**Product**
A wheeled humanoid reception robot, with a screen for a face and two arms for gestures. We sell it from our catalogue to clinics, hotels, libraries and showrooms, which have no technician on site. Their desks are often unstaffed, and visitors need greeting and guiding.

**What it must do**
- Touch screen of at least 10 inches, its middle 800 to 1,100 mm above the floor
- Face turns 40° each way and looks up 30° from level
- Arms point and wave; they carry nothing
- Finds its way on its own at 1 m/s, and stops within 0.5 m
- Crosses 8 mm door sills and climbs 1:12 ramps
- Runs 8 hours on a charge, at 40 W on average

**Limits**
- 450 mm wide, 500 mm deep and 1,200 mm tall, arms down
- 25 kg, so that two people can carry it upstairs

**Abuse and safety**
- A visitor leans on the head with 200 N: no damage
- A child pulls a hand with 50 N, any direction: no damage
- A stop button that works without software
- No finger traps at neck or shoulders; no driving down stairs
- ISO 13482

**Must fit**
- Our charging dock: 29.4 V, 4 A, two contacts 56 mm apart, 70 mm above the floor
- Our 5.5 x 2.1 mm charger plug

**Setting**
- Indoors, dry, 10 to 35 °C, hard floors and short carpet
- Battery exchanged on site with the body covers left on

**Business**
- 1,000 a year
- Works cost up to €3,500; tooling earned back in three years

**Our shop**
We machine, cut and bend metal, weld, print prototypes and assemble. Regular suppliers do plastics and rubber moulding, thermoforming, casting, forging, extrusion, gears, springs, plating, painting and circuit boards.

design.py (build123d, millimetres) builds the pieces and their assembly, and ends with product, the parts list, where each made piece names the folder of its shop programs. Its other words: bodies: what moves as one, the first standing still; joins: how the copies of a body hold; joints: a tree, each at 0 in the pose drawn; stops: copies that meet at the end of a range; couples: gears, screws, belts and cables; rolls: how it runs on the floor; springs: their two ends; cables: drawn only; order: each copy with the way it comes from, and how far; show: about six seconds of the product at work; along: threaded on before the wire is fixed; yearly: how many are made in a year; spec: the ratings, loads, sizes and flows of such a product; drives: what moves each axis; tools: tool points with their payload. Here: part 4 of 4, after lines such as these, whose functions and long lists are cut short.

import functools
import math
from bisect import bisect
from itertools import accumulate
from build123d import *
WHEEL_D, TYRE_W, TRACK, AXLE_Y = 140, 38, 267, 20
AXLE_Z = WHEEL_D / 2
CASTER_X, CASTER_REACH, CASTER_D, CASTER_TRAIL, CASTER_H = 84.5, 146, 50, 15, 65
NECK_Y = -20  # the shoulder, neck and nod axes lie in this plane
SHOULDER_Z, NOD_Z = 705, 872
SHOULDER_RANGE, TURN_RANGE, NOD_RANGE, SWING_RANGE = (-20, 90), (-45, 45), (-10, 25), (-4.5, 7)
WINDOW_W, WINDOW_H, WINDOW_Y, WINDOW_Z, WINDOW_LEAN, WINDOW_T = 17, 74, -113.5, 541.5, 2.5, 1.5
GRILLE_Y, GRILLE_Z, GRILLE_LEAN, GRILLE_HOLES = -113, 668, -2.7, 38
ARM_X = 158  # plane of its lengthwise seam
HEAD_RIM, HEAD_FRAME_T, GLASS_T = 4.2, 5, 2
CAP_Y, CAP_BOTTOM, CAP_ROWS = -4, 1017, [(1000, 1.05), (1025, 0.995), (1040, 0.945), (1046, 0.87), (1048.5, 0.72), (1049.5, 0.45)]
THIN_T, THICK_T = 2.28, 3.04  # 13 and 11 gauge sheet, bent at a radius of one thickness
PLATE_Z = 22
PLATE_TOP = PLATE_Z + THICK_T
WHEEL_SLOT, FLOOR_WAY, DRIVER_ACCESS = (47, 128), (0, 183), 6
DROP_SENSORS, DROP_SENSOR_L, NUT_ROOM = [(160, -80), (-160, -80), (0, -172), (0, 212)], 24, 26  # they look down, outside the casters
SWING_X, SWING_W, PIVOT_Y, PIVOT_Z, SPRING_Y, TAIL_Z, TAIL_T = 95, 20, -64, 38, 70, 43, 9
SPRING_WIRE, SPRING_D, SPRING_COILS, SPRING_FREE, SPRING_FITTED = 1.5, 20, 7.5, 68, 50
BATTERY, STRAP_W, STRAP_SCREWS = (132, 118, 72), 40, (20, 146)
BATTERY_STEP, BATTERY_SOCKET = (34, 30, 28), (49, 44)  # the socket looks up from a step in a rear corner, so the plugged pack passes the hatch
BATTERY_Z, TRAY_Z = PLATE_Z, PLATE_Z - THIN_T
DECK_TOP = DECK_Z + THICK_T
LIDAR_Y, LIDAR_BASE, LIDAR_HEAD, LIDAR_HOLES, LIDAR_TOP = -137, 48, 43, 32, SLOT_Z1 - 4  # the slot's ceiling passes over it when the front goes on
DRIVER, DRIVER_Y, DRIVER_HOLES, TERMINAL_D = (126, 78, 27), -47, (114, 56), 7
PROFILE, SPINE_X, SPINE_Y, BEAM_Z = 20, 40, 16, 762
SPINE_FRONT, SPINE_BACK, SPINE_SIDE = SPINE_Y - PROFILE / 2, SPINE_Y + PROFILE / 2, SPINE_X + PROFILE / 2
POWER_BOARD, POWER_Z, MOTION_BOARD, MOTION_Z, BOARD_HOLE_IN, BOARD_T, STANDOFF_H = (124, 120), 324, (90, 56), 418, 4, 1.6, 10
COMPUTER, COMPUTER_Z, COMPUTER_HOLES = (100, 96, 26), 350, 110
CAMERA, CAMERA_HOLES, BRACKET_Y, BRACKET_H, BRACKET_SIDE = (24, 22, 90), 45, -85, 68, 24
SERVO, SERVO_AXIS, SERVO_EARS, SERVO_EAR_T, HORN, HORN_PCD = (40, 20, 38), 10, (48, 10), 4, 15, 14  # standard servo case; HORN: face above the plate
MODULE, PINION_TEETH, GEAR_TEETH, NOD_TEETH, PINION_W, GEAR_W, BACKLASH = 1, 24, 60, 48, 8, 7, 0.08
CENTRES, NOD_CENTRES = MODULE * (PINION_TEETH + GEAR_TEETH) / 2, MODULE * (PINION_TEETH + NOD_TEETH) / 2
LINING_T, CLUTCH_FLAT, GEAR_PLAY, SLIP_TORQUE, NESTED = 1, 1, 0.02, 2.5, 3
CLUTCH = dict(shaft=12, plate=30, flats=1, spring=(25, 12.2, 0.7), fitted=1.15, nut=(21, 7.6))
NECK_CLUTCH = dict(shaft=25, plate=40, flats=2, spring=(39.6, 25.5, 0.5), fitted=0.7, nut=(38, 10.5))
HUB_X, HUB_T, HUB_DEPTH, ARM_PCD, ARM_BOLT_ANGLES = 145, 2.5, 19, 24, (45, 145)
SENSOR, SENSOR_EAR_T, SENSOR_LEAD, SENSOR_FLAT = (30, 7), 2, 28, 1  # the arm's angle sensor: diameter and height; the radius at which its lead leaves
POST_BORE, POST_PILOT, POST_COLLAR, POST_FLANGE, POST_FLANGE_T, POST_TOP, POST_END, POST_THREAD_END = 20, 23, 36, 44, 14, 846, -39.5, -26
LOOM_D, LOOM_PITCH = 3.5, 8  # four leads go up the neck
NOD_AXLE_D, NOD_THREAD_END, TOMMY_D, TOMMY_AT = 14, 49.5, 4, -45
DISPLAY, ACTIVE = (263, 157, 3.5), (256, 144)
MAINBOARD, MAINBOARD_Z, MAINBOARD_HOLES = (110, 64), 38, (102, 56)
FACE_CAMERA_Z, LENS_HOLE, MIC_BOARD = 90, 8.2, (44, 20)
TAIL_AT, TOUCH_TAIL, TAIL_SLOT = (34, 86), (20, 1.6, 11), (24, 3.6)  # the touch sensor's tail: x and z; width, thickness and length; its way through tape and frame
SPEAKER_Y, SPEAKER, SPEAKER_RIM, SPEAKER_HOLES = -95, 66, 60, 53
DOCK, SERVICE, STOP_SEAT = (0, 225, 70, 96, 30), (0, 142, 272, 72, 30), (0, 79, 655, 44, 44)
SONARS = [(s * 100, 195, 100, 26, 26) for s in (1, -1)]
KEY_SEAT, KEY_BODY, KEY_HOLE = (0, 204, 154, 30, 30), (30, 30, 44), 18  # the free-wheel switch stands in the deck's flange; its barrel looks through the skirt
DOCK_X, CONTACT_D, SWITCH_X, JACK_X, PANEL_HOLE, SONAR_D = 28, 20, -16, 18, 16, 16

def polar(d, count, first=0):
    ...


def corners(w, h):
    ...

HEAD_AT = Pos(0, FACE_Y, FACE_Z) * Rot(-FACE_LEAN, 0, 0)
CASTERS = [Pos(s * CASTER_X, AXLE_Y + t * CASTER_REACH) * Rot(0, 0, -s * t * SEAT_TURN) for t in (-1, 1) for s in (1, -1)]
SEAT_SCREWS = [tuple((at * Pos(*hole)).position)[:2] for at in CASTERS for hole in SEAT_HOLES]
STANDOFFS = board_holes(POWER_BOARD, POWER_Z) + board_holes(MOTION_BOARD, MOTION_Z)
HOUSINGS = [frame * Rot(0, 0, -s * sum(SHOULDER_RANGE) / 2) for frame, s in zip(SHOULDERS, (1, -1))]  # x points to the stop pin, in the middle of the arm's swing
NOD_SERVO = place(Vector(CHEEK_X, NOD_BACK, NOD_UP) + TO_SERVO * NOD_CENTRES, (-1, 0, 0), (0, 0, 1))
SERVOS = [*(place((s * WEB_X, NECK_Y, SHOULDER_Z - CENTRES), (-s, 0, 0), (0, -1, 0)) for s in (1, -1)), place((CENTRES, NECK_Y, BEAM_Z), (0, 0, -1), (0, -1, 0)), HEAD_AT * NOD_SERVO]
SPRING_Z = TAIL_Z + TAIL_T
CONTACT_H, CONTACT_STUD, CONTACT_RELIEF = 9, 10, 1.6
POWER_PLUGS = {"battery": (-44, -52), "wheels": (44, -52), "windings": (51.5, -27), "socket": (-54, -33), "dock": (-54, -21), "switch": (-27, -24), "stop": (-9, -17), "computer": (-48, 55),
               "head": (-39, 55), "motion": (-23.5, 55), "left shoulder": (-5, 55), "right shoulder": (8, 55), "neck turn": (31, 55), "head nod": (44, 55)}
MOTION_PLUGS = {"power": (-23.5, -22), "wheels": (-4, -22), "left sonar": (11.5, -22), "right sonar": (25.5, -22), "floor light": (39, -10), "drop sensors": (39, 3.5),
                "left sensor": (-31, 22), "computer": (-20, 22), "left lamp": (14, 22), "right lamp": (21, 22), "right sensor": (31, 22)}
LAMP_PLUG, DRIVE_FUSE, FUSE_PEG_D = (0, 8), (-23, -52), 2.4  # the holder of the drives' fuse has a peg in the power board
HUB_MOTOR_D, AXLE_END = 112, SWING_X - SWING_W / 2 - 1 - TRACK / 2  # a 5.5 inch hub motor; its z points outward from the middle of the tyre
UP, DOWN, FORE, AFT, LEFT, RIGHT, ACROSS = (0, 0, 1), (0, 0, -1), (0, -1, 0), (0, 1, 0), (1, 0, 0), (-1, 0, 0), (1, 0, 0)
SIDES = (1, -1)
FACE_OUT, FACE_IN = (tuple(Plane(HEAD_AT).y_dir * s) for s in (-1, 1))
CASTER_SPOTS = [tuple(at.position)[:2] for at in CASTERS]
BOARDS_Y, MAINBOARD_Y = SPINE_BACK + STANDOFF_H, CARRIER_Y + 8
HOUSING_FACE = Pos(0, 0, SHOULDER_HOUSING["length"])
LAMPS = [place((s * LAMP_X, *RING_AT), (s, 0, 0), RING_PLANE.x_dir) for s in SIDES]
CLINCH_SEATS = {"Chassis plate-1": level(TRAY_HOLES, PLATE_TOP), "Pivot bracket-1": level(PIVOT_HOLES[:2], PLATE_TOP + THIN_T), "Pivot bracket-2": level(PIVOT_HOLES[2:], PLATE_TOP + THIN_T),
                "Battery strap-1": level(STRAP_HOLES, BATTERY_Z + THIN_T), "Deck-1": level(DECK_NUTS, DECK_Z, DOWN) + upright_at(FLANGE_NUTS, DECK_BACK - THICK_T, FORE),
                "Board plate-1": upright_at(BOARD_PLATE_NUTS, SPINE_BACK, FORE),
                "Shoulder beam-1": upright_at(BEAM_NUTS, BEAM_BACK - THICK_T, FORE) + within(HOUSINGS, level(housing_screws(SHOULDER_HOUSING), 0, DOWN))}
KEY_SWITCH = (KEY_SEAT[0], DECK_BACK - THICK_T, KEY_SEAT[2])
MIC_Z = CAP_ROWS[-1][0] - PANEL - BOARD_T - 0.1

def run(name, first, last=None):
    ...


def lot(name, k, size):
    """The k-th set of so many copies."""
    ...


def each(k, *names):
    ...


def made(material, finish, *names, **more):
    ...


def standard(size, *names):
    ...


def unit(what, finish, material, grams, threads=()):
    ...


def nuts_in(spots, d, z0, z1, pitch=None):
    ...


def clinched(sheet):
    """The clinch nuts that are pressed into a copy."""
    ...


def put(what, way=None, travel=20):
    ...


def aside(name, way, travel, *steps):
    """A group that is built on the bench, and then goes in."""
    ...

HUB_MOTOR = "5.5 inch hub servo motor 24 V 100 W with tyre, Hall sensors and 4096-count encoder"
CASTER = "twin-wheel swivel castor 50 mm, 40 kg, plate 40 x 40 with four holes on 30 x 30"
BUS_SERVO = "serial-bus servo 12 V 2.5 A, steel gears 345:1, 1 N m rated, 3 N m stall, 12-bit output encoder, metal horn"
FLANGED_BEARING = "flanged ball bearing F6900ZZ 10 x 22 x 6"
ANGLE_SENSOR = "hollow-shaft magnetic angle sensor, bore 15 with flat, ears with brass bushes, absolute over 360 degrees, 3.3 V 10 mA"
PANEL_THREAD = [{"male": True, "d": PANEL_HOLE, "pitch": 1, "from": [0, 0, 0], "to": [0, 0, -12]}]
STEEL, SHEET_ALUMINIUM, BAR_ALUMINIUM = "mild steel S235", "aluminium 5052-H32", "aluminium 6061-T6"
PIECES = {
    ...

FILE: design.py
    **made(BAR_ALUMINIUM, "aluminium", "Swing arm", "Cross beam", "Deck post", "Bearing spacer", "Neck spacer", "Shoulder housing", "Neck housing", "Neck post"),
    **made("aluminium 7075-T6", "aluminium", "Shoulder gear", "Neck gear", "Nod gear"),
    **made("stainless steel 303", "stainless steel", "Spring guide", "Pivot pin", "Shoulder shaft", "Nod axle", "Stop bar"),
    **made("brass C360", "brass", "Pinion"),
    **made("brass C360", "nickel", "Dock contact"),
    **made("spring steel", "steel", "Suspension spring"),
    **made("FR4", "green plastic", "Power board", "Motion board", "Lamp board"),
    **standard("TAPPING 2.9x9.5", "Rim screw", "Carrier screw", "Head screw", "Panel screw", "Speaker screw", "Front screw", "Neck cover screw"),
    **standard("TAPPING 2.9x19", "Lamp screw", "Arm shell screw"),
    **standard("TAPPING 2.9x25", "Bracket screw"),
    **standard("TAPPING 2.9x32", "Long bracket screw"),
    **standard("ISO7380 M3x6", "Board screw", "Cheek screw", "Computer screw"),
    **standard("ISO7380 M3x8", "Lidar screw", "Camera screw", "Neck screw", "Sensor screw"),
    **standard("ISO7380 M3x10", "Housing screw", "Servo screw"),
    **standard("ISO7380 M3x16", "Arm screw"),
    **standard("ISO7380 M4x8", "Strap screw", "Tray screw", "Pivot screw", "Driver screw", "Foot screw", "Cover screw", "Back screw"),
    **standard("ISO7380 M4x10", "Caster screw"),
    **standard("ISO7380 M4x12", "Yoke screw"),
    **standard("ISO7380 M5x8", "Seat screw"),
    **standard("ISO7380 M5x12", "Guide screw", "Post screw", "Slot screw"),
    **standard("ISO7380 M5x16", "Upright screw"),
    **standard("ISO7380 M5x20", "Cross beam screw"),
    **standard("ISO4762 M2.5x12", "Pinion screw"),
    **standard("ISO4762 M4x50", "Shoulder screw"),
    **standard("ISO4762 M6x16", "Clamp screw"),
    **standard("ISO10511 M4", "Caster nut"),
    **standard("ISO4032 M4", "Contact nut"),
    **standard("ISO4035 M8x1", "Socket nut"),
    **standard("DIN6799 6", "Pivot clip"),
    **standard("CLINCH M4", "Clinch nut"),
    **standard("CLINCH M5", "Seat nut"),
    **standard("STANDOFF M3x10", "Standoff"),
    **standard("STANDOFF M3x8", "Head standoff"),
    **standard("BEARING 6901", "Shoulder bearing outer", "Shoulder bearing inner"),
    **standard("BEARING 6805", "Neck bearing outer", "Neck bearing inner"),
    **standard("JACK 5.5x2.1", "Charging socket"),
    "Shoulder stop pin": unit("hardened dowel pin ISO 8734 6 m6 x 28", "steel", "bearing steel 100Cr6", 6.2),
    "Neck stop pin": unit("hardened dowel pin ISO 8734 5 m6 x 12", "steel", "bearing steel 100Cr6", 1.8),
    "Clutch lining": unit("friction washer 30 x 12.2 x 1, friction 0.35", "#6b5a48 plastic", "phenolic laminate", 1),
    "Disc spring": unit("disc spring DIN 2093 C 25 x 12.2 x 0.7, free height 1.6", "blackened steel", "spring steel", 2),
    "Clutch nut": unit("self-locking slotted nut GUK M12 x 1", "zinc steel", "steel", 11, nuts_in([(0, 0)], CLUTCH["shaft"], 0, CLUTCH["nut"][1])),
    "Neck clutch lining": unit("friction washer 40 x 25.2 x 1, friction 0.35", "#6b5a48 plastic", "phenolic laminate", 1),
    "Neck disc spring": unit("disc spring for ball bearings 39.6 x 25.5 x 0.5, free height 1.3, 110 N", "blackened steel", "spring steel", 2.8),
    "Neck nut": unit("self-locking slotted nut GUK M25 x 1.5", "zinc steel", "steel", 42, nuts_in([(0, 0)], NECK_CLUTCH["shaft"], 0, NECK_CLUTCH["nut"][1])),
    "Slot nut": unit("slot nut M5 with sprung ball, for 20 x 20 profile, slot 6", "zinc steel", "steel", 2, nuts_in([(0, 0)], 5, -0.5, -5.6)),
    "Edge trim": unit("grommet strip for 2.3 mm sheet", "black rubber", "rubber", 2),
    "Loom grip": unit("slit cable gland insert 20.6 x 10, four holes 3.5", "black rubber", "rubber", 3),
    "Nod bearing outer": unit(FLANGED_BEARING, "steel", "steel", 8),
    "Nod bearing inner": unit(FLANGED_BEARING, "steel", "steel", 3),
    "Sensor case": unit(ANGLE_SENSOR, "black plastic", "PBT-GF30", 6),
    "Sensor rotor": unit(ANGLE_SENSOR, "black plastic", "PBT-GF30", 3),
    "Pivot bush": unit("flanged plain bush 8 x 10 x 8, PTFE-lined bronze", "bronze", "bronze", 2),
    "Rubber buffer": unit("rubber buffer 15 x 8.7 x 7", "black rubber", "rubber", 1),
    "Grommet": unit("open grommet for a 24 hole in 3 mm sheet", "black rubber", "rubber", 2),
    "Panel nut": unit("panel nut M16 x 1", "nickel", "brass", 3, nuts_in([(0, 0)], PANEL_HOLE, 0, 3, 1)),
    "Hub stator": unit(HUB_MOTOR, "steel", "steel", 950),
    "Hub rotor": unit(HUB_MOTOR, "dark grey paint", "aluminium", 800),
    "Tyre": unit(HUB_MOTOR, "#484848 rubber", "rubber", 250),
    "Caster plate": unit(CASTER, "zinc steel", "steel", 45),
    "Caster fork": unit(CASTER, "zinc steel", "steel", 35),
    "Caster wheels": unit(CASTER, "#b8b8b8 plastic", "PA6", 45),
    "Battery": unit("lithium-ion pack 7S 25.2 V 15 Ah, 30 A, with protection board and thermistor", "#2858a8 plastic", "lithium cells", 2300),
    "Lidar": unit("planar lidar 360 degrees, 40 m, 5 V 2 W", "black plastic", "PC", 110, nuts_in(corners(LIDAR_HOLES, LIDAR_HOLES), 3, 0, 7)),
    "Wheel driver": unit("two-channel hub servo driver 24 V, 2 x 7.5 A peak, CAN, with 24 V enable input", "black paint", "aluminium", 280),
    "Navigation computer": unit("fanless navigation computer 12 V 10 W", "dark grey paint", "aluminium", 260),
    "Depth camera": unit("stereo depth camera, view 87 degrees along its length and 58 across, USB 5 V 2 W", "black plastic", "aluminium", 70, nuts_in([(0, s * CAMERA_HOLES / 2) for s in SIDES], 3, 0, 7)),
    "Speaker": unit("loudspeaker 66 mm, 4 ohm 5 W", "black plastic", "steel", 95),
    "Servo case": unit(BUS_SERVO, "black plastic", "aluminium", 62),
    "Servo output": unit(BUS_SERVO, "aluminium", "aluminium", 6, nuts_in(polar(HORN_PCD, 4), 2.5, HORN, HORN - 4)),
    "Face glass": unit("cover glass 2 mm with touch sensor and USB controller on its tail, 5 V 0.3 W, black surround with a clear spot for the camera", "black plastic", "glass", 295),
    "Display": unit("LCD panel 11.6 inch 1920 x 1080, eDP, 4 W", "dark grey paint", "glass", 200),
    "Head computer": unit("Android board 12 V 8 W with audio amplifier, inertial sensor, WLAN and 4G", "green plastic", "FR4", 75),
    "Face camera": unit("camera module, USB 5 V 0.5 W", "black plastic", "FR4", 3),
    "Microphone board": unit("four-microphone array, USB 5 V 0.5 W", "green plastic", "FR4", 4),
    "Antenna": unit("adhesive flexible antenna with coaxial lead", "black plastic", "PET", 1),
    "Floor light": unit("adhesive LED strip, blue, 12 V 4 W", "#3070ff plastic", "silicone", 35),
    "Stop button": unit("latching stop button 16 mm, two opening contacts, 30 V 3 A", "red plastic", "PA6", 18, PANEL_THREAD),
    "Power switch": unit("latching push switch 16 mm, 36 V 10 A", "stainless steel", "stainless steel", 14, PANEL_THREAD),
    "Free-wheel switch": unit("key-operated cam switch, five poles, 48 V 10 A, bush 16 mm", "black plastic", "PA6", 60, [{**PANEL_THREAD[0], "to": [0, 0, 12]}]),
    "Drop sensor": unit("infrared floor sensor 16 mm, range 10 to 60, open collector, 12 V 0.2 W", "black plastic", "ABS", 10, PANEL_THREAD),
    "Sonar": unit("ultrasonic range sensor 16 mm, 5 V 0.1 W", "black plastic", "ABS", 10, PANEL_THREAD),
}

PAIR = ((1, "left", 1), (2, "right", -1))  # number of the copies, name, sign of x
CASTER_NAMES = ("front left", "front right", "rear left", "rear right")
SERVO_NAMES = ("left shoulder", "right shoulder", "neck turn", "head nod")
NECK_STACK = [*each(1, "Neck gear", "Neck clutch lining", "Neck clutch plate"), *run("Neck disc spring", 1, NESTED), "Neck nut-1"]
NOD_STACK = ["Clutch lining-3", "Nod gear-1", "Clutch plate-3", *lot("Disc spring", 3, 2), "Clutch nut-3"]


def shells_of(side):
    return [f"{side.title()} {name}-1" for name in ("inner arm", "outer arm", "light ring")]


# The clutches slip when an arm or the head is forced. All stops lie beyond them, so each axis stays in its range.
# An arm's angle sensor shows a slip at once; that of the head shows in the head computer's inertial sensor, and the servo finds its zero again at a stop.
BODIES = {
    "chassis": ["Chassis plate-1"],
    "swing frame": ["Cross beam-1"] + [copy for k in (1, 2) for copy in each(k, "Swing arm", "Hub stator", "Axle cap")]
    + [copy for name in ("Cross beam screw", "Pivot bush", "Clamp screw") for copy in run(name, 1, 4)],
    **{f"{side} wheel": each(k, "Hub rotor", "Tyre") for k, side, _ in PAIR},
    **{f"{name} fork": each(k, "Caster fork") for k, name in enumerate(CASTER_NAMES, 1)},
    **{f"{name} caster": each(k, "Caster wheels") for k, name in enumerate(CASTER_NAMES, 1)},
    **{f"{side} arm": each(k, "Shoulder shaft", "Bearing spacer", "Shoulder gear", "Clutch lining", "Clutch plate", "Clutch nut", "Sensor rotor", "Stop plate", "Arm bracket", "Shoulder hub", "Arm shell screw", "Lamp board")
       + shells_of(side) + lot("Disc spring", k, 2) + lot("Shoulder bearing inner", k, 2) + lot("Arm screw", k, 4)
       + lot("Bracket screw", k, 2) + lot("Long bracket screw", k, 2) + lot("Lamp screw", k, 2) for k, side, _ in PAIR},
    "neck": each(1, "Neck post", "Neck spacer", "Neck stop pin", "Loom grip", "Neck yoke", "Nod axle", "Stop bar") + NECK_STACK + NOD_STACK + run("Yoke screw", 1, 4)
    + [copy for k in (1, 2) for copy in each(k, "Neck bearing inner", "Nod bearing inner", "Neck cover", "Neck screw", "Neck cover screw")],
    "head": each(1, "Head carrier", "Servo cheek", "Plain cheek", "Head computer", "Head frame", "Glass tape", "Face glass", "Display", "Face camera", "Head shell", "Microphone cap", "Microphone board")
    + ["Servo case-4"] + lot("Servo screw", 4, 4) + lot("Nut plate", 4, 2) + run("Nod bearing outer", 1, 2) + run("Antenna", 1, 2) + run("Display pad", 1, 2)
    + [copy for name in ("Cheek screw", "Head standoff", "Computer screw", "Carrier screw", "Head screw") for copy in run(name, 1, 4)],
    **{f"{name} pinion": each(k, "Servo output", "Pinion") + lot("Pinion screw", k, 4) for k, name in enumerate(SERVO_NAMES, 1)},
}

JOINS = [
    *([a, b, "glue"] for a, b in (("Floor light-1", "Rim-1"), ("Foam pad-1", "Battery strap-1"), ("Display pad-1", "Head carrier-1"), ("Display pad-2", "Head carrier-1"),
                                  ("Camera window-1", "Chest panel-1"), ("Speaker gasket-1", "Speaker-1"), ("Microphone cap-1", "Head shell-1"), ("Microphone board-1", "Microphone cap-1"))),
    *([copy, "Head frame-1", "glue"] for copy in ("Glass tape-1", "Display-1", "Face camera-1", "Antenna-1", "Antenna-2")), ["Face glass-1", "Glass tape-1", "glue"],
    *([*shells_of(side)[1:], "glue"] for _, side, _ in PAIR),
    *([copy, f"{seat}-{k}", "press"] for k in (1, 2) for name, seat in (("Pivot bush", "Swing arm"), ("Shoulder bearing outer", "Shoulder housing"))
      for copy in lot(name, k, 2)),
    *([*each(k, a, b), "press"] for k in (1, 2) for a, b in (("Pivot pin", "Pivot bracket"), ("Shoulder stop pin", "Shoulder housing"))),
    *([f"Rubber buffer-{n}", f"Spring guide-{k}", "press"] for k in (1, 2) for n in (k, k + 2)),
    *([*each(k, "Pivot clip", "Pivot pin"), "snap"] for k in (1, 2)),
    *([copy, "Neck housing-1", "press"] for copy in run("Neck bearing outer", 1, 2)),
    ["Nod bearing outer-1", "Servo cheek-1", "press"], ["Nod bearing outer-2", "Plain cheek-1", "press"],
    ["Neck stop pin-1", "Neck post-1", "press"], ["Loom grip-1", "Neck post-1", "press"],
    *([copy, "Board plate-1", "press"] for copy in run("Standoff", 1, 8)),
    *([copy, sheet, "press"] for sheet in CLINCH_SEATS for copy in clinched(sheet)),
    *([copy, "Chassis plate-1", "press"] for copy in run("Seat nut", 1, 8)),
    *([copy, "Head carrier-1", "press"] for copy in run("Head standoff", 1, 4)),
]


def hinge(name, on, moves, at, axis, **more):
    return {"name": name, "type": "hinge", "on": on, "moves": moves, "at": at, "axis": axis, **more}


# The ranges of the driven axes are the controller's; the stops meet OVERTRAVEL beyond them.
# On a level floor the suspension stands at 0; 6.7 mm of droop keep the tyres down while the casters climb a 10 mm step, and 10 mm of bump take a sill under the tyres.
JOINTS = [
    hinge("suspension", "chassis", "swing frame", (SWING_X, PIVOT_Y, PIVOT_Z), ACROSS, range=SWING_RANGE),
    *(hinge(f"{side} wheel", "swing frame", f"{side} wheel", (s * TRACK / 2, AXLE_Y, AXLE_Z), ACROSS) for _, side, s in PAIR),
    *(hinge(f"{name} swivel", "chassis", f"{name} fork", (x, y, CASTER_H - 10), UP) for name, (x, y) in zip(CASTER_NAMES, CASTER_SPOTS)),
    *(hinge(f"{name} caster", f"{name} fork", f"{name} caster", (x, y + CASTER_TRAIL, CASTER_D / 2), ACROSS) for name, (x, y) in zip(CASTER_NAMES, CASTER_SPOTS)),
    *(hinge(f"{side} shoulder", "chassis", f"{side} arm", (s * HUB_X, NECK_Y, SHOULDER_Z), RIGHT, range=SHOULDER_RANGE) for _, side, s in PAIR),
    hinge("neck turn", "chassis", "neck", (0, NECK_Y, POST_TOP), UP, range=TURN_RANGE),
    hinge("head nod", "neck", "head", (0, NECK_Y, NOD_Z), RIGHT, range=NOD_RANGE),
    *(hinge(f"{name} pinion", on, f"{name} pinion", at.position, axis) for name, at, on, axis in zip(SERVO_NAMES, SERVOS, ("chassis", "chassis", "chassis", "head"), (RIGHT, RIGHT, UP, RIGHT))),
]
SERVO_GEARS = (("Shoulder gear-1", -GEAR_TEETH), ("Shoulder gear-2", -GEAR_TEETH), ("Neck gear-1", -GEAR_TEETH), ("Nod gear-1", NOD_TEETH))  # the nod pinion rolls round its gear
SERVO_RATED, SERVO_STALL, MESH_EFFICIENCY = 1, 3, 0.94
AXIS_SPEEDS = (60, 60, 60, 30)  # the controller's degrees a second


def servo_drive(k, name, count, speed):
    gain = abs(count) / PINION_TEETH * MESH_EFFICIENCY
    return {"joint": name, "by": each(k, "Servo case", "Servo output"), "rated": round(SERVO_RATED * gain, 1), "peak": round(min(SERVO_STALL * gain, SLIP_TORQUE), 1), "speed": speed}


def servo_steps(k, way):
    """A servo with its pinion goes through its window from the inside; its screws come from outside."""
    inward, along = tuple(-v for v in way), Plane(SERVOS[k - 1]).x_dir
    return [*aside(f"servo {k}", inward, 32, put(each(k, "Servo case", "Servo output")), put(f"Pinion-{k}", inward), put(lot("Pinion screw", k, 4), inward)),
            *(put(plate, tuple(along * s), 10) for plate, s in zip(lot("Nut plate", k, 2), SIDES)), put(lot("Servo screw", k, 4), way)]


def bearing(name, k):
    return each(k, f"{name} bearing outer", f"{name} bearing inner")


def caster_steps(k, name):
    """The nuts go in from the open sides of the seat."""
    side = Plane(CASTERS[k - 1]).y_dir
    return aside(f"{name} caster", UP, 70, put(each(k, "Caster plate", "Caster fork", "Caster wheels")), put(f"Caster seat-{k}", UP, 45), put(lot("Caster screw", k, 4), UP),
                 *({"put": lot("Caster nut", k, 4)[first::2], "path": [(0, 0, -5.8), tuple(side * s * 45)]} for first, s in enumerate(SIDES)))


def suspension_steps(k, side, s):
    return aside(f"{side} suspension", (s, 0, 0), 30,
                 put(f"Swing arm-{k}"), put(f"Pivot bush-{2 * k - 1}", LEFT), put(f"Pivot bush-{2 * k}", RIGHT),
                 *aside(f"{side} pivot", DOWN, 30, put(f"Pivot bracket-{k}"), put(clinched(f"Pivot bracket-{k}"), UP, 30)),
                 put(f"Pivot pin-{k}", (s, 0, 0), 35), put(f"Pivot clip-{k}", UP), put(each(k, "Hub stator", "Hub rotor", "Tyre"), UP, 30), put(f"Axle cap-{k}", UP), put(lot("Clamp screw", k, 2), UP))


def shoulder_steps(k, side, s):
    out, inward, (inner, outer, ring) = (s, 0, 0), (-s, 0, 0), shells_of(side)
    return [*aside(f"{side} housing", out, 20, put(f"Shoulder housing-{k}"), put(bearing("Shoulder", 2 * k - 1), inward), put(f"Bearing spacer-{k}", out, 50), put(bearing("Shoulder", 2 * k), out),
                   put(f"Shoulder stop pin-{k}", out), put(each(k, "Sensor case", "Sensor rotor"), out), put(lot("Sensor screw", k, 2), out)),
            put(lot("Shoulder screw", k, 4), out, 55),
            *aside(f"{side} arm", out, 100, put(outer), put(ring, out), put(f"Lamp board-{k}", inward), put(lot("Lamp screw", k, 2), inward, 25), put(f"Arm bracket-{k}", inward),
                   put(inner, inward, 30), put(f"Arm shell screw-{k}", inward, 45), put(f"Shoulder hub-{k}", inward), put(lot("Bracket screw", k, 2) + lot("Long bracket screw", k, 2), inward, 50),
                   put(f"Shoulder shaft-{k}", inward, 30), put(f"Stop plate-{k}", inward, 100), put(lot("Arm screw", k, 4), inward)),
            *(put(copy, inward, 38 if "gear" in copy else 16) for copy in (*each(k, "Shoulder gear", "Clutch lining", "Clutch plate"), *lot("Disc spring", k, 2), f"Clutch nut-{k}"))]


ORDER = [
    put("Chassis plate-1"), put(clinched("Chassis plate-1"), UP), put(run("Seat nut", 1, 8), DOWN), put("Grommet-4", UP),
    put(run("Drop sensor", 1, 4), DOWN, 30), put(run("Panel nut", 5, 8), UP, 30),
    *aside("rim", UP, 30, put("Rim-1"), put("Floor light-1", DOWN)), put(run("Rim screw", 1, 6), DOWN),
    *(step for k, name in enumerate(CASTER_NAMES, 1) for step in caster_steps(k, name)),
    put(run("Seat screw", 1, 8), UP), put(run("Rubber buffer", 1, 2), UP),
    *aside("swing frame", UP, 130, put("Cross beam-1"), *(step for half in PAIR for step in suspension_steps(*half)), put(run("Cross beam screw", 1, 4), UP, 25)), put(run("Pivot screw", 1, 4), DOWN),
    put(run("Suspension spring", 1, 2), UP, 30), *(step for k, side, _ in PAIR for step in aside(f"{side} guide", UP, 85, put(f"Spring guide-{k}"), put(f"Rubber buffer-{k + 2}", DOWN, 55))),
    put(run("Guide screw", 1, 2), DOWN),
    put(run("Deck post", 1, 6), UP, 120), put(run("Post screw", 1, 6), DOWN),
    *aside("deck", UP, 40, put("Deck-1"), put(clinched("Deck-1")[:-2], DOWN), put(clinched("Deck-1")[-2:], FORE), put(run("Grommet", 1, 3), UP), put("Lidar-1", UP), put(run("Lidar screw", 1, 4), DOWN), put("Wheel driver-1", UP), put(run("Driver screw", 1, 4), UP),
           put("Spine foot-1", UP), put(run("Foot screw", 1, 2), UP), put(run("Upright", 1, 2), UP, 130), put(run("Upright screw", 1, 2), DOWN),
           put(run("Slot nut", 1, 16), UP, 570), put(run("Slot screw", 1, 2), LEFT), put(run("Slot screw", 3, 4), RIGHT)),
    put(run("Post screw", 7, 12), UP), put("Free-wheel switch-1", FORE, 28), put("Panel nut-9", AFT, 25),
    put("Navigation computer-1", FORE), put(run("Slot screw", 9, 12), FORE),
    *aside("boards", AFT, 30, put("Board plate-1"), put(run("Standoff", 1, 8) + clinched("Board plate-1"), FORE), put("Edge trim-1", FORE), put(each(1, "Power board", "Motion board"), AFT), put(run("Board screw", 1, 8), AFT)),
    put(run("Slot screw", 13, 16), AFT),

    *aside("camera", FORE, 40, put("Camera bracket-1"), put("Depth camera-1", FORE), put(run("Camera screw", 1, 2), AFT)), put(run("Slot screw", 5, 6), LEFT), put(run("Slot screw", 7, 8), RIGHT),
    *aside("shoulders", UP, 60, put("Shoulder beam-1"), put(clinched("Shoulder beam-1")[:2], FORE, 10), put(clinched("Shoulder beam-1")[2:6], RIGHT, 10), put(clinched("Shoulder beam-1")[6:], LEFT, 10),
           *servo_steps(3, UP), *servo_steps(1, LEFT), *servo_steps(2, RIGHT),
           *aside("neck housing", UP, 20, put("Neck housing-1"), put(bearing("Neck", 1), DOWN), put("Neck spacer-1", UP, 40), put(bearing("Neck", 2), UP)), put(run("Housing screw", 1, 4), UP),
           *(step for half in PAIR for step in shoulder_steps(*half)),
           *aside("neck post", UP, 95, put("Neck post-1"), put("Neck stop pin-1", AFT, 15)), *(put(copy, DOWN, 120) for copy in (*NECK_STACK, "Loom grip-1"))),
    put(run("Upright screw", 3, 4), UP),
    put("Neck yoke-1", UP), put(run("Yoke screw", 1, 4), UP),
    put("Nod axle-1", RIGHT, 100), *(put(copy, LEFT, 40) for copy in NOD_STACK), put("Stop bar-1", LEFT, 120),
    put("Neck cover-1", FORE, 50), put("Neck screw-1", FORE), put("Neck cover-2", AFT, 50), put("Neck screw-2", AFT), put("Neck cover screw-1", FORE, 50), put("Neck cover screw-2", AFT, 50),
    *aside("servo cheek", LEFT, 30, put("Servo cheek-1"), put(bearing("Nod", 1), RIGHT), *servo_steps(4, LEFT)),
    *aside("plain cheek", RIGHT, 30, put("Plain cheek-1"), put(bearing("Nod", 2), LEFT)),
    *aside("carrier", FACE_OUT, 40, put("Head carrier-1"), put(run("Head standoff", 1, 4), FACE_OUT), put(run("Display pad", 1, 2), FACE_OUT), put("Head computer-1", FACE_IN), put(run("Computer screw", 1, 4), FACE_IN)),
    put(run("Cheek screw", 1, 4), FACE_OUT),
    *aside("face", FACE_OUT, 50, put("Head frame-1"), put("Glass tape-1", FACE_OUT), put("Face glass-1", FACE_OUT), put(["Display-1", "Face camera-1", *run("Antenna", 1, 2)], FACE_IN, 30)), put(run("Carrier screw", 1, 4), FACE_IN),
    *aside("head shell", FACE_IN, 110, put("Microphone cap-1"), put("Microphone board-1", DOWN, 40), put("Head shell-1", DOWN, 40)), put(run("Head screw", 1, 4), FACE_IN),
    {"put": ["Base cover-1"], "path": [(0, 0, 22), (0, -220, 0)]}, put(run("Cover screw", 1, 4), UP, 40),
    *aside("front", None, [(0, -104, 0), (0, 0, 20), (0, -120, 0)],
           put("Chest shell-1"), *aside("chest panel", FORE, 40, put("Chest panel-1"), put("Camera window-1", FORE)), put("Bib panel-1", FORE, 40), put("Collar-1", FORE, 40), put(run("Panel screw", 1, 11), AFT),
           *aside("speaker", AFT, 20, put("Speaker-1"), put("Speaker gasket-1", FORE)), put(run("Speaker screw", 1, 4), AFT), put("Front skirt-1", AFT, 60), put(run("Panel screw", 12, 13), AFT)),
    put(run("Front screw", 1, 8), AFT, 190),
    *aside("rear skirt", AFT, 240, put("Rear skirt-1"), put(["Power switch-1", "Charging socket-1", *run("Sonar", 1, 2), *run("Dock contact", 1, 2)], AFT, 60),
           put(["Socket nut-1", *run("Panel nut", 2, 4), *run("Contact nut", 1, 2)], FORE, 30), put(run("Contact nut", 3, 4), FORE)),
    *aside("back", AFT, 130, put("Back shell-1"), put("Back yoke-1", AFT, 40), put(run("Panel screw", 14, 16), FORE), put("Stop button-1", AFT, 50), put("Panel nut-1", FORE, 35)),
    put(run("Back screw", 1, 8), AFT, 90),
    *aside("battery", DOWN, 90, put("Battery tray-1"), put("Battery-1", UP, 30), *aside("strap", UP, 85, put("Battery strap-1"), put(clinched("Battery strap-1"), UP), put("Foam pad-1", DOWN, 80)),
           put(run("Strap screw", 1, 4), DOWN)),
    put(run("Tray screw", 1, 4), DOWN),
]

def in_head(x, y, z):
    return "head", (HEAD_AT * Pos(x, y, z)).position


def end(at, way, body="chassis"):
    """A terminal, and the way that its lead leaves it."""
    return body, Vector(at), Vector(way)


def head_end(at, way):
    return end(in_head(*at)[1], in_head(*way)[1] - HEAD_AT.position, "head")


def board_plug(plugs, z, name):
    x, y = plugs[name]
    return end((-x, BOARDS_Y + BOARD_T + PLUG_H, z + y), AFT)


def cable(d, start, way, finish, colour="black"):
    """A lead between two terminals; way lists its points, each on the chassis or as (body, point)."""
    stops = [start[:2], *((p[0], Vector(p[1])) if len(p) == 2 else ("chassis", Vector(p)) for p in way), finish[:2]]
    spans = [b[1] - a[1] for a, b in zip(stops, stops[1:])]
    headings = [start[2], *((a / a.length ** 2 + b / b.length ** 2).normalized() for a, b in zip(spans, spans[1:])), -finish[2]]
    return {"d": d, "finish": colour + " rubber", "through": [[body, p, heading] for (body, p), heading in zip(stops, headings)]}


def up_the_neck(x, y):
    """Through the grip and the post's bore, round the nod axle, and out of the barrel's top."""
    x, y, round_axle = x * LOOM_PITCH / 2, y * LOOM_PITCH / 2, y * (NOD_AXLE_D / 2 + LOOM_D)
    return [(x, NECK_Y + y, 684), *(("neck", (x, NECK_Y + across, z)) for across, z in ((y, 716), (y, 752), (y, 825), (y, POST_TOP), (round_axle, NOD_Z), (y, 902), (y, 920)))]


def to_mainboard(x, y):
    """A loop in the head that gives slack for the nod."""
    return [in_head(x, 60 + y, 30), in_head(x, 63 + y, 62), in_head(x, 46, 87 + y / 2)]


def to_lamp(k, side, s):
    arm_body, socket = f"{side} arm", (LAMPS[k - 1] * Pos(*LAMP_PLUG, BOARD_T + PLUG_H)).position
    way = [(-16 + 3 * s, 57, 451), (-16 + 3 * s, 48, 468), (-16 + 3 * s, 27, 478), (-16 + 3 * s, 10, 520), (s * 20, -4, 640), (s * 22, -18, 690), (s * 32, NECK_Y, SHOULDER_Z - 1),
           *((arm_body, (s * x, y, z)) for x, y, z in ((40, NECK_Y, SHOULDER_Z), (50, NECK_Y, SHOULDER_Z), (142, NECK_Y, SHOULDER_Z), (150, NECK_Y, SHOULDER_Z), (162, -25, 694), (166, -34, 670),
                                                       (171, -54, 605), (176, socket.Y + 6, socket.Z + 30), (183, socket.Y + 1, socket.Z + 11), (180, socket.Y, socket.Z + 4)))]
    return cable(3, motion_plug(f"{side} lamp"), way, end(socket, (s, 0, 0), arm_body))


def coiled(x, y, z, pitch, radius=30):
    """A turn of slack that is tied over the deck; the lead comes down its back and leaves there."""
    return [(x + pitch * k / 4, y + u, z - v) for k, (u, v) in enumerate(polar(2 * radius, 4) + [(radius, 0)])]


def from_the_floor(k):
    """Five thin leads rise side by side through the deck's right grommet, and along the spine."""
    u, v = polar(6, 5)[k]
    return [(x + u, y + v, z) for x, y, z in ((-73.5, 45, 127), (-73.5, 45, 146), (-72, 54, 280), (-66, 60, 375))]


PLUG_H = 6
power_plug, motion_plug = functools.partial(board_plug, POWER_PLUGS, POWER_Z), functools.partial(board_plug, MOTION_PLUGS, MOTION_Z)
TERMINAL_Y, TERMINAL_Z, COMPUTER_Y = DRIVER_Y + DRIVER[1] / 2 + TERMINAL_D, DECK_TOP + 12, SPINE_FRONT - 11
computer_top = lambda x: end((x, COMPUTER_Y, COMPUTER_Z + COMPUTER[1] / 2 + 3), UP)
key_terminal = lambda s: end(Vector(KEY_SWITCH) + Vector(s * 7, -KEY_BODY[2], -s * 7), FORE)
mainboard = lambda x, s: head_end((x, MAINBOARD_Y + 4, MAINBOARD_Z + s * 31), (0, 0, s))

# Rails, all from the 25.2 V pack (30 A; 23 A with everything at its peak):
#   drives, 25.2 V 20.3 A: through a 25 A fuse, a 30 A relay and a soft start, whose transistors cut off a second time; the motion board reads the relay back.
#     wheels, 15 A: to the wheel driver (XT60, 2.5 mm2), which feeds each hub motor (7.5 A peak, 1 mm2) and reads its Hall sensors and encoder
#       by one cable through the axle. The motors brake electrically: a lead (6 x 0.75 mm2) takes their windings to two relays, which short them
#       whenever the drives are off. It runs through the free-wheel switch: its key opens two windings of each motor, so a dead robot can be wheeled away,
#       and with the fifth pole the driver's enable line, so it can't drive without its brake.
#     servos, 2 x 12 V 5 A: converters behind a 7.5 A fuse, one for the shoulders, one for the neck; each servo (2.5 A stalled, 3 A fuse, 0.5 mm2)
#       holds its own driver and encoder, and takes supply and bus by one three-core lead.
#   stop button, 25.2 V behind a 0.5 A fuse: one contact drops all three relays and the transistors, the other the wheel driver's enable input,
#     without delay and without a controller; the motion board only reads it.
#   computers, 12 V 5 A: behind a 5 A fuse and the power switch, and with a fuse each, to the navigation computer, the head computer and the motion board.
#   5 V by USB: lidar and depth camera from the navigation computer; touch sensor, face camera and microphones from the head computer, which also drives
#     the display and the speaker. The motion board feeds and reads the sonars (5 V), the drop sensors (12 V) and the arms' angle sensors (3.3 V), switches
#     the three lamps (12 V, 0.5 A in all), and commands the wheel driver by CAN.
#   charging, 29.4 V 4 A: from the socket or the dock contacts, through a diode each and a 6.3 A fuse. Each has its own line to the motion board,
#     which holds the wheels still while the cord is in, and lets the robot drive forward off its dock.
# A bonding wire ties the chassis to the pack's minus, at a plated mounting hole of the power board.
CABLES = [
    # the battery's lead lies in a loop, long enough to be plugged with the pack outside the hatch
    cable(7, end((BATTERY_SOCKET[0], AXLE_Y + BATTERY_SOCKET[1], BATTERY_Z + BATTERY[2] - BATTERY_STEP[2] - 2), UP),
          [(49, 65, 91), (34, 84, 119), (-4, 100, 111), (-19, 112, 73), (14, 125, 50), (43, 133, 80), (39, 133, 118), (39, 133, 145), (42, 104, 245)], power_plug("battery"), "red"),
    cable(2, end((STANDOFFS[1][0], BOARDS_Y + BOARD_T, STANDOFFS[1][1]), AFT), [(54, 84, 250), (46, 129, 150), (46, 129, 118), (36, 182, 88)],
          end((*SEAT_SCREWS[5], PLATE_TOP + THIN_T + 2.7), UP), "green"),
    cable(7, power_plug("wheels"), [(-34, 80, 252), (-12, 62, 185), (-8, 26, TERMINAL_Z + 2)], end((-8, TERMINAL_Y, TERMINAL_Z), AFT), "red"),
    cable(6, end((-20, TERMINAL_Y, TERMINAL_Z), AFT), [(-19, 40, TERMINAL_Z), (2, 100, TERMINAL_Z)], key_terminal(1)),
    cable(6, key_terminal(-1), [(-18, 110, 168), (-42, 98, 210), (-52, 84, 280)], power_plug("windings")),
    *(cable(5, end((s * (TRACK / 2 + AXLE_END), AXLE_Y, AXLE_Z), (-s, 0, 0), "swing frame"),
            [(s * x, y, z) for x, y, z in ((71, 20, 78), (69, 21, 88), (72, 24, 102), (81, 40, 134), (78, 23, 163), (57, -2, 157))],
            end((s * 26, TERMINAL_Y - 3, TERMINAL_Z), (s, 0, 0))) for s in SIDES),
    cable(3.5, motion_plug("wheels"), [(-1, 72, 365), (-2, 76, 270), (6, 60, 180), (8, 22, TERMINAL_Z + 1)], end((8, TERMINAL_Y, TERMINAL_Z), AFT)),
    cable(1.5, power_plug("motion"), [(23.5, 53, 387.5)], motion_plug("power")),  # a flat cable
    cable(3, power_plug("computer"), [(44, 68, 400), (26, 62, 462), (18, 27, 476), (18, -3, 445)], computer_top(18), "red"),
    cable(3, motion_plug("computer"), [(16, 59, 456), (12, 27, 475), (10, -3, 435)], computer_top(10)),
    cable(3, end((15, LIDAR_Y + LIDAR_BASE / 2 + 2, DECK_TOP + 17), AFT), [(16, -90, 160), (16, -50, 160.5), (16, -22, 160.5), (16, -8, 161), (16, 8, 178), (16, 0, 240)],
          end((16, COMPUTER_Y, COMPUTER_Z - COMPUTER[1] / 2 - 3), DOWN)),
    cable(4, end((0, BRACKET_Y, WINDOW_Z), AFT), [(0, -55, 535), (0, -16, 480)], computer_top(0)),
    # to the head
    cable(LOOM_D, computer_top(-10), [(-8, -14, 520), *up_the_neck(-1, 1), *to_mainboard(-2, 4)], mainboard(-2, 1)),
    cable(LOOM_D, power_plug("head"), [(35, 76, 404), (14, 68, 468), (8, 27, 484), (10, -16, 560), *up_the_neck(1, -1), *to_mainboard(7, -4)], mainboard(7, 1), "red"),
    cable(LOOM_D, end((0, SPEAKER_Y + 17, GRILLE_Z), AFT), [(-2, -50, 662), *up_the_neck(-1, -1), *to_mainboard(-10, -4)], mainboard(-10, 1)),
    cable(LOOM_D, power_plug("head nod"), [(-42, 76, 402), (-10, 68, 460), (-2, 27, 470), (2, -2, 530), *up_the_neck(1, 1), in_head(14, 66, 22), in_head(42, 64, 48), in_head(76, 40, 28)],
          head_end(tuple((NOD_SERVO * Pos(SERVO[0] - SERVO_AXIS, 0, -18)).position), UP)),
    cable(2, head_end((0, HEAD_FRAME_T + DISPLAY[2] + 2, -38), AFT), [in_head(0, 22, -24)], mainboard(0, -1)),
    cable(2, head_end((TAIL_AT[0], GLASS_T + TOUCH_TAIL[2], TAIL_AT[1]), AFT), [], mainboard(TAIL_AT[0], 1)),
    cable(1.5, head_end((-8, HEAD_FRAME_T + 4, FACE_CAMERA_Z), AFT), [in_head(-14, 21, 85)], mainboard(-17, 1)),
    cable(1.5, end((0, CAP_Y + MIC_BOARD[1] / 2, MIC_Z + BOARD_T / 2), AFT, "head"), [in_head(0, 71, 106), in_head(0, 64, 98.5), in_head(0, 48, 98), in_head(14, 28, 90)], mainboard(16, 1)),
    *(cable(1.2, head_end((s * 143, HEAD_FRAME_T + 0.4, 0), AFT), [in_head(s * 125, 22, 16), in_head(s * 85, 23, 34)], head_end((s * 44, MAINBOARD_Y + 3, MAINBOARD_Z + 6), (s, 0, 0))) for s in SIDES),
    # to shoulders, neck and arms
    *(cable(3, power_plug(f"{side} shoulder"), [(s * 10, 80, 402), (s * 28, 72, 520), (s * 72, 38, 615), (s * 96, 12, 658)], end((s * 98, NECK_Y + SERVO_AXIS, SHOULDER_Z - CENTRES), AFT)) for _, side, s in PAIR),
    *(cable(2.5, motion_plug(f"{side} sensor"), [(s * 34, 62, 462), (s * 46, 58, 530), (s * 84, 36, 604), (s * 112, 0, 651), (s * 112, -25, 674)],
            end((housing * HOUSING_FACE * Pos(-SENSOR_LEAD, 0, 0)).position, (-s, 0, 0))) for (_, side, s), housing in zip(PAIR, HOUSINGS)),
    cable(3, power_plug("neck turn"), [(-29, 72, 403), (12, 75, 537), (32, 58, 690), (40, 44, 762), (CENTRES, 16, 779)], end((CENTRES, NECK_Y + SERVO_AXIS, BEAM_Z + 18), AFT)),
    *(to_lamp(*half) for half in PAIR),
    # to the back; each lead has slack for its shell drawn right off, where its plug is in plain reach
    cable(4, power_plug("stop"), [(12, 96, 332), (-6, 80, 440), (-12, 76, 514), (-56, 70, 552), (-44, 52, 594), (-12, 20, 628)], end((0, STOP_SEAT[1] - 32, STOP_SEAT[2]), FORE), "yellow"),
    cable(3.5, power_plug("switch"), [(22, 74, 286), (18, 78, 184), (18, 106, 150), (18, 152, 200), (2, 120, 218), (-12, 92, 248)], end((SWITCH_X, SERVICE[1] - 26, SERVICE[2]), FORE), "red"),
    cable(4, power_plug("socket"), [(62, 76, 278), (66, 72, 180), (70, 108, 150), (66, 156, 188), (36, 130, 208), (18, 102, 246)], end((JACK_X, SERVICE[1] - 13, SERVICE[2]), FORE), "red"),
    *(cable(2.5, power_plug("dock"), [(48, 84, 302 + 2 * s), (-10 + 8 * s, 108, 298 + 3 * s), (-46 + 8 * s, 134, 262), *coiled(-48 + 8 * s, 138, 208, 6), (s * 30, 196, 172), (s * 28, 196, 100)],
            end((s * DOCK_X, DOCK[1] - CONTACT_STUD, DOCK[2]), FORE), colour) for s, colour in zip(SIDES, ("red", "black"))),
    *(cable(3, motion_plug(f"{side} sonar"), [(s * 9 - 20, 68, 380), (s * 37 - 4, 98, 330), (s * 72, 122, 255), *coiled(s * 84, 114, 192, s * 8), (s * 98, 146, 122)], end((x, y - 20, z), FORE))
      for (_, side, s), (x, y, z, *_) in zip(PAIR, SONARS)),
    # to the floor
    *(cable(2.5, end((*spot, PLATE_Z + DROP_SENSOR_L), UP), [*way, *from_the_floor(k), (x, y, 418)], motion_plug("drop sensors"))
      for k, (x, y), spot, way in zip((0, 3, 4, 1), ((-52, 63), (-58, 61), (-54, 59), (-55, 66)), DROP_SENSORS, (
        [(150, -78, 92), (90, -66, 118), (-52, 36, 117)], [(-150, -78, 92), (-90, -66, 114), (-58, -20, 114), (-62, 34, 112)],
        [(-4, -160, 92), (-36, -90, 118), (-56, 26, 119)], [(-8, 202, 96), (-44, 120, 120), (-58, 60, 118)]))),
    cable(2, end((12, 226.6, PLATE_TOP - 3), (0, -1, -0.5)), [(14, 212, 17), (6, 191, 16), (*FLOOR_WAY, 32), (-14, 170, 90), (-50, 112, 112), (-62, 62, 113), *from_the_floor(2), (-68, 68, 398), (-48, 76, 412)], motion_plug("floor light")),
]

product = {
    "name": "Reception robot",
    "yearly": 1000,
    "pieces": PIECES,
    "bodies": BODIES,
    "joins": JOINS,
    "joints": JOINTS,
    "stops": [{"joint": "suspension", "at": at, "between": [f"Swing arm-{k}", f"Rubber buffer-{n}"]} for k in (1, 2) for at, n in zip(SWING_RANGE, (k, k + 2))],
    "springs": [{"copy": f"Suspension spring-{k}", "from": ["chassis", (s * SWING_X, SPRING_Y, SPRING_Z + SPRING_FITTED)], "to": ["swing frame", (s * SWING_X, SPRING_Y, SPRING_Z)]} for k, _, s in PAIR],
    "couples": [{"follows": f"{name} pinion", "drive": name, "ratio": count / PINION_TEETH, "between": [f"Pinion-{k}", wheel]} for k, (name, (wheel, count)) in enumerate(zip(SERVO_NAMES, SERVO_GEARS), 1)],
    "drives": [*({"joint": f"{side} wheel", "by": each(k, "Hub stator", "Hub rotor"), "rated": 1.5, "peak": 5, "speed": 984} for k, side, _ in PAIR),
               *(servo_drive(k, name, count, speed) for k, (name, (_, count), speed) in enumerate(zip(SERVO_NAMES, SERVO_GEARS, AXIS_SPEEDS), 1))],
    "tools": [{"on": shells_of(side)[1], "at": (s * ARM_X, -128, 445), "payload_kg": 0} for _, side, s in PAIR],  # the arms only point and wave
    "rolls": {"along": FORE, "wheels": [[f"{side} wheel", f"Tyre-{k}"] for k, side, _ in PAIR] + [[f"{name} caster", f"Caster wheels-{k}"] for k, name in enumerate(CASTER_NAMES, 1)]},
    "cables": CABLES,
    "order": ORDER,
    "show": [{"move": {"roll": 300, "left shoulder": 20, "right shoulder": -15}, "seconds": 1.5},
             {"light": True, "move": {"neck turn": 35, "head nod": 20, "left shoulder": 85, "right shoulder": 0}, "seconds": 1.5},
             {"move": {"neck turn": -35, "head nod": 0, "left shoulder": 0, "right shoulder": 85}, "seconds": 1.5},
             {"move": {"neck turn": 0, "head nod": -10, "right shoulder": 0}, "seconds": 1.5},
             {"move": {"head nod": 0}, "seconds": 0.5}],
    "spec": {"size": [403, None, 1050], "grams": 19000, "volts": 25.2, "watts": 40, "run_hours": 8,
             "loads": [{"on": "Head frame-1", "newtons": 200, "way": DOWN}]},  # a visitor leans on its head
}
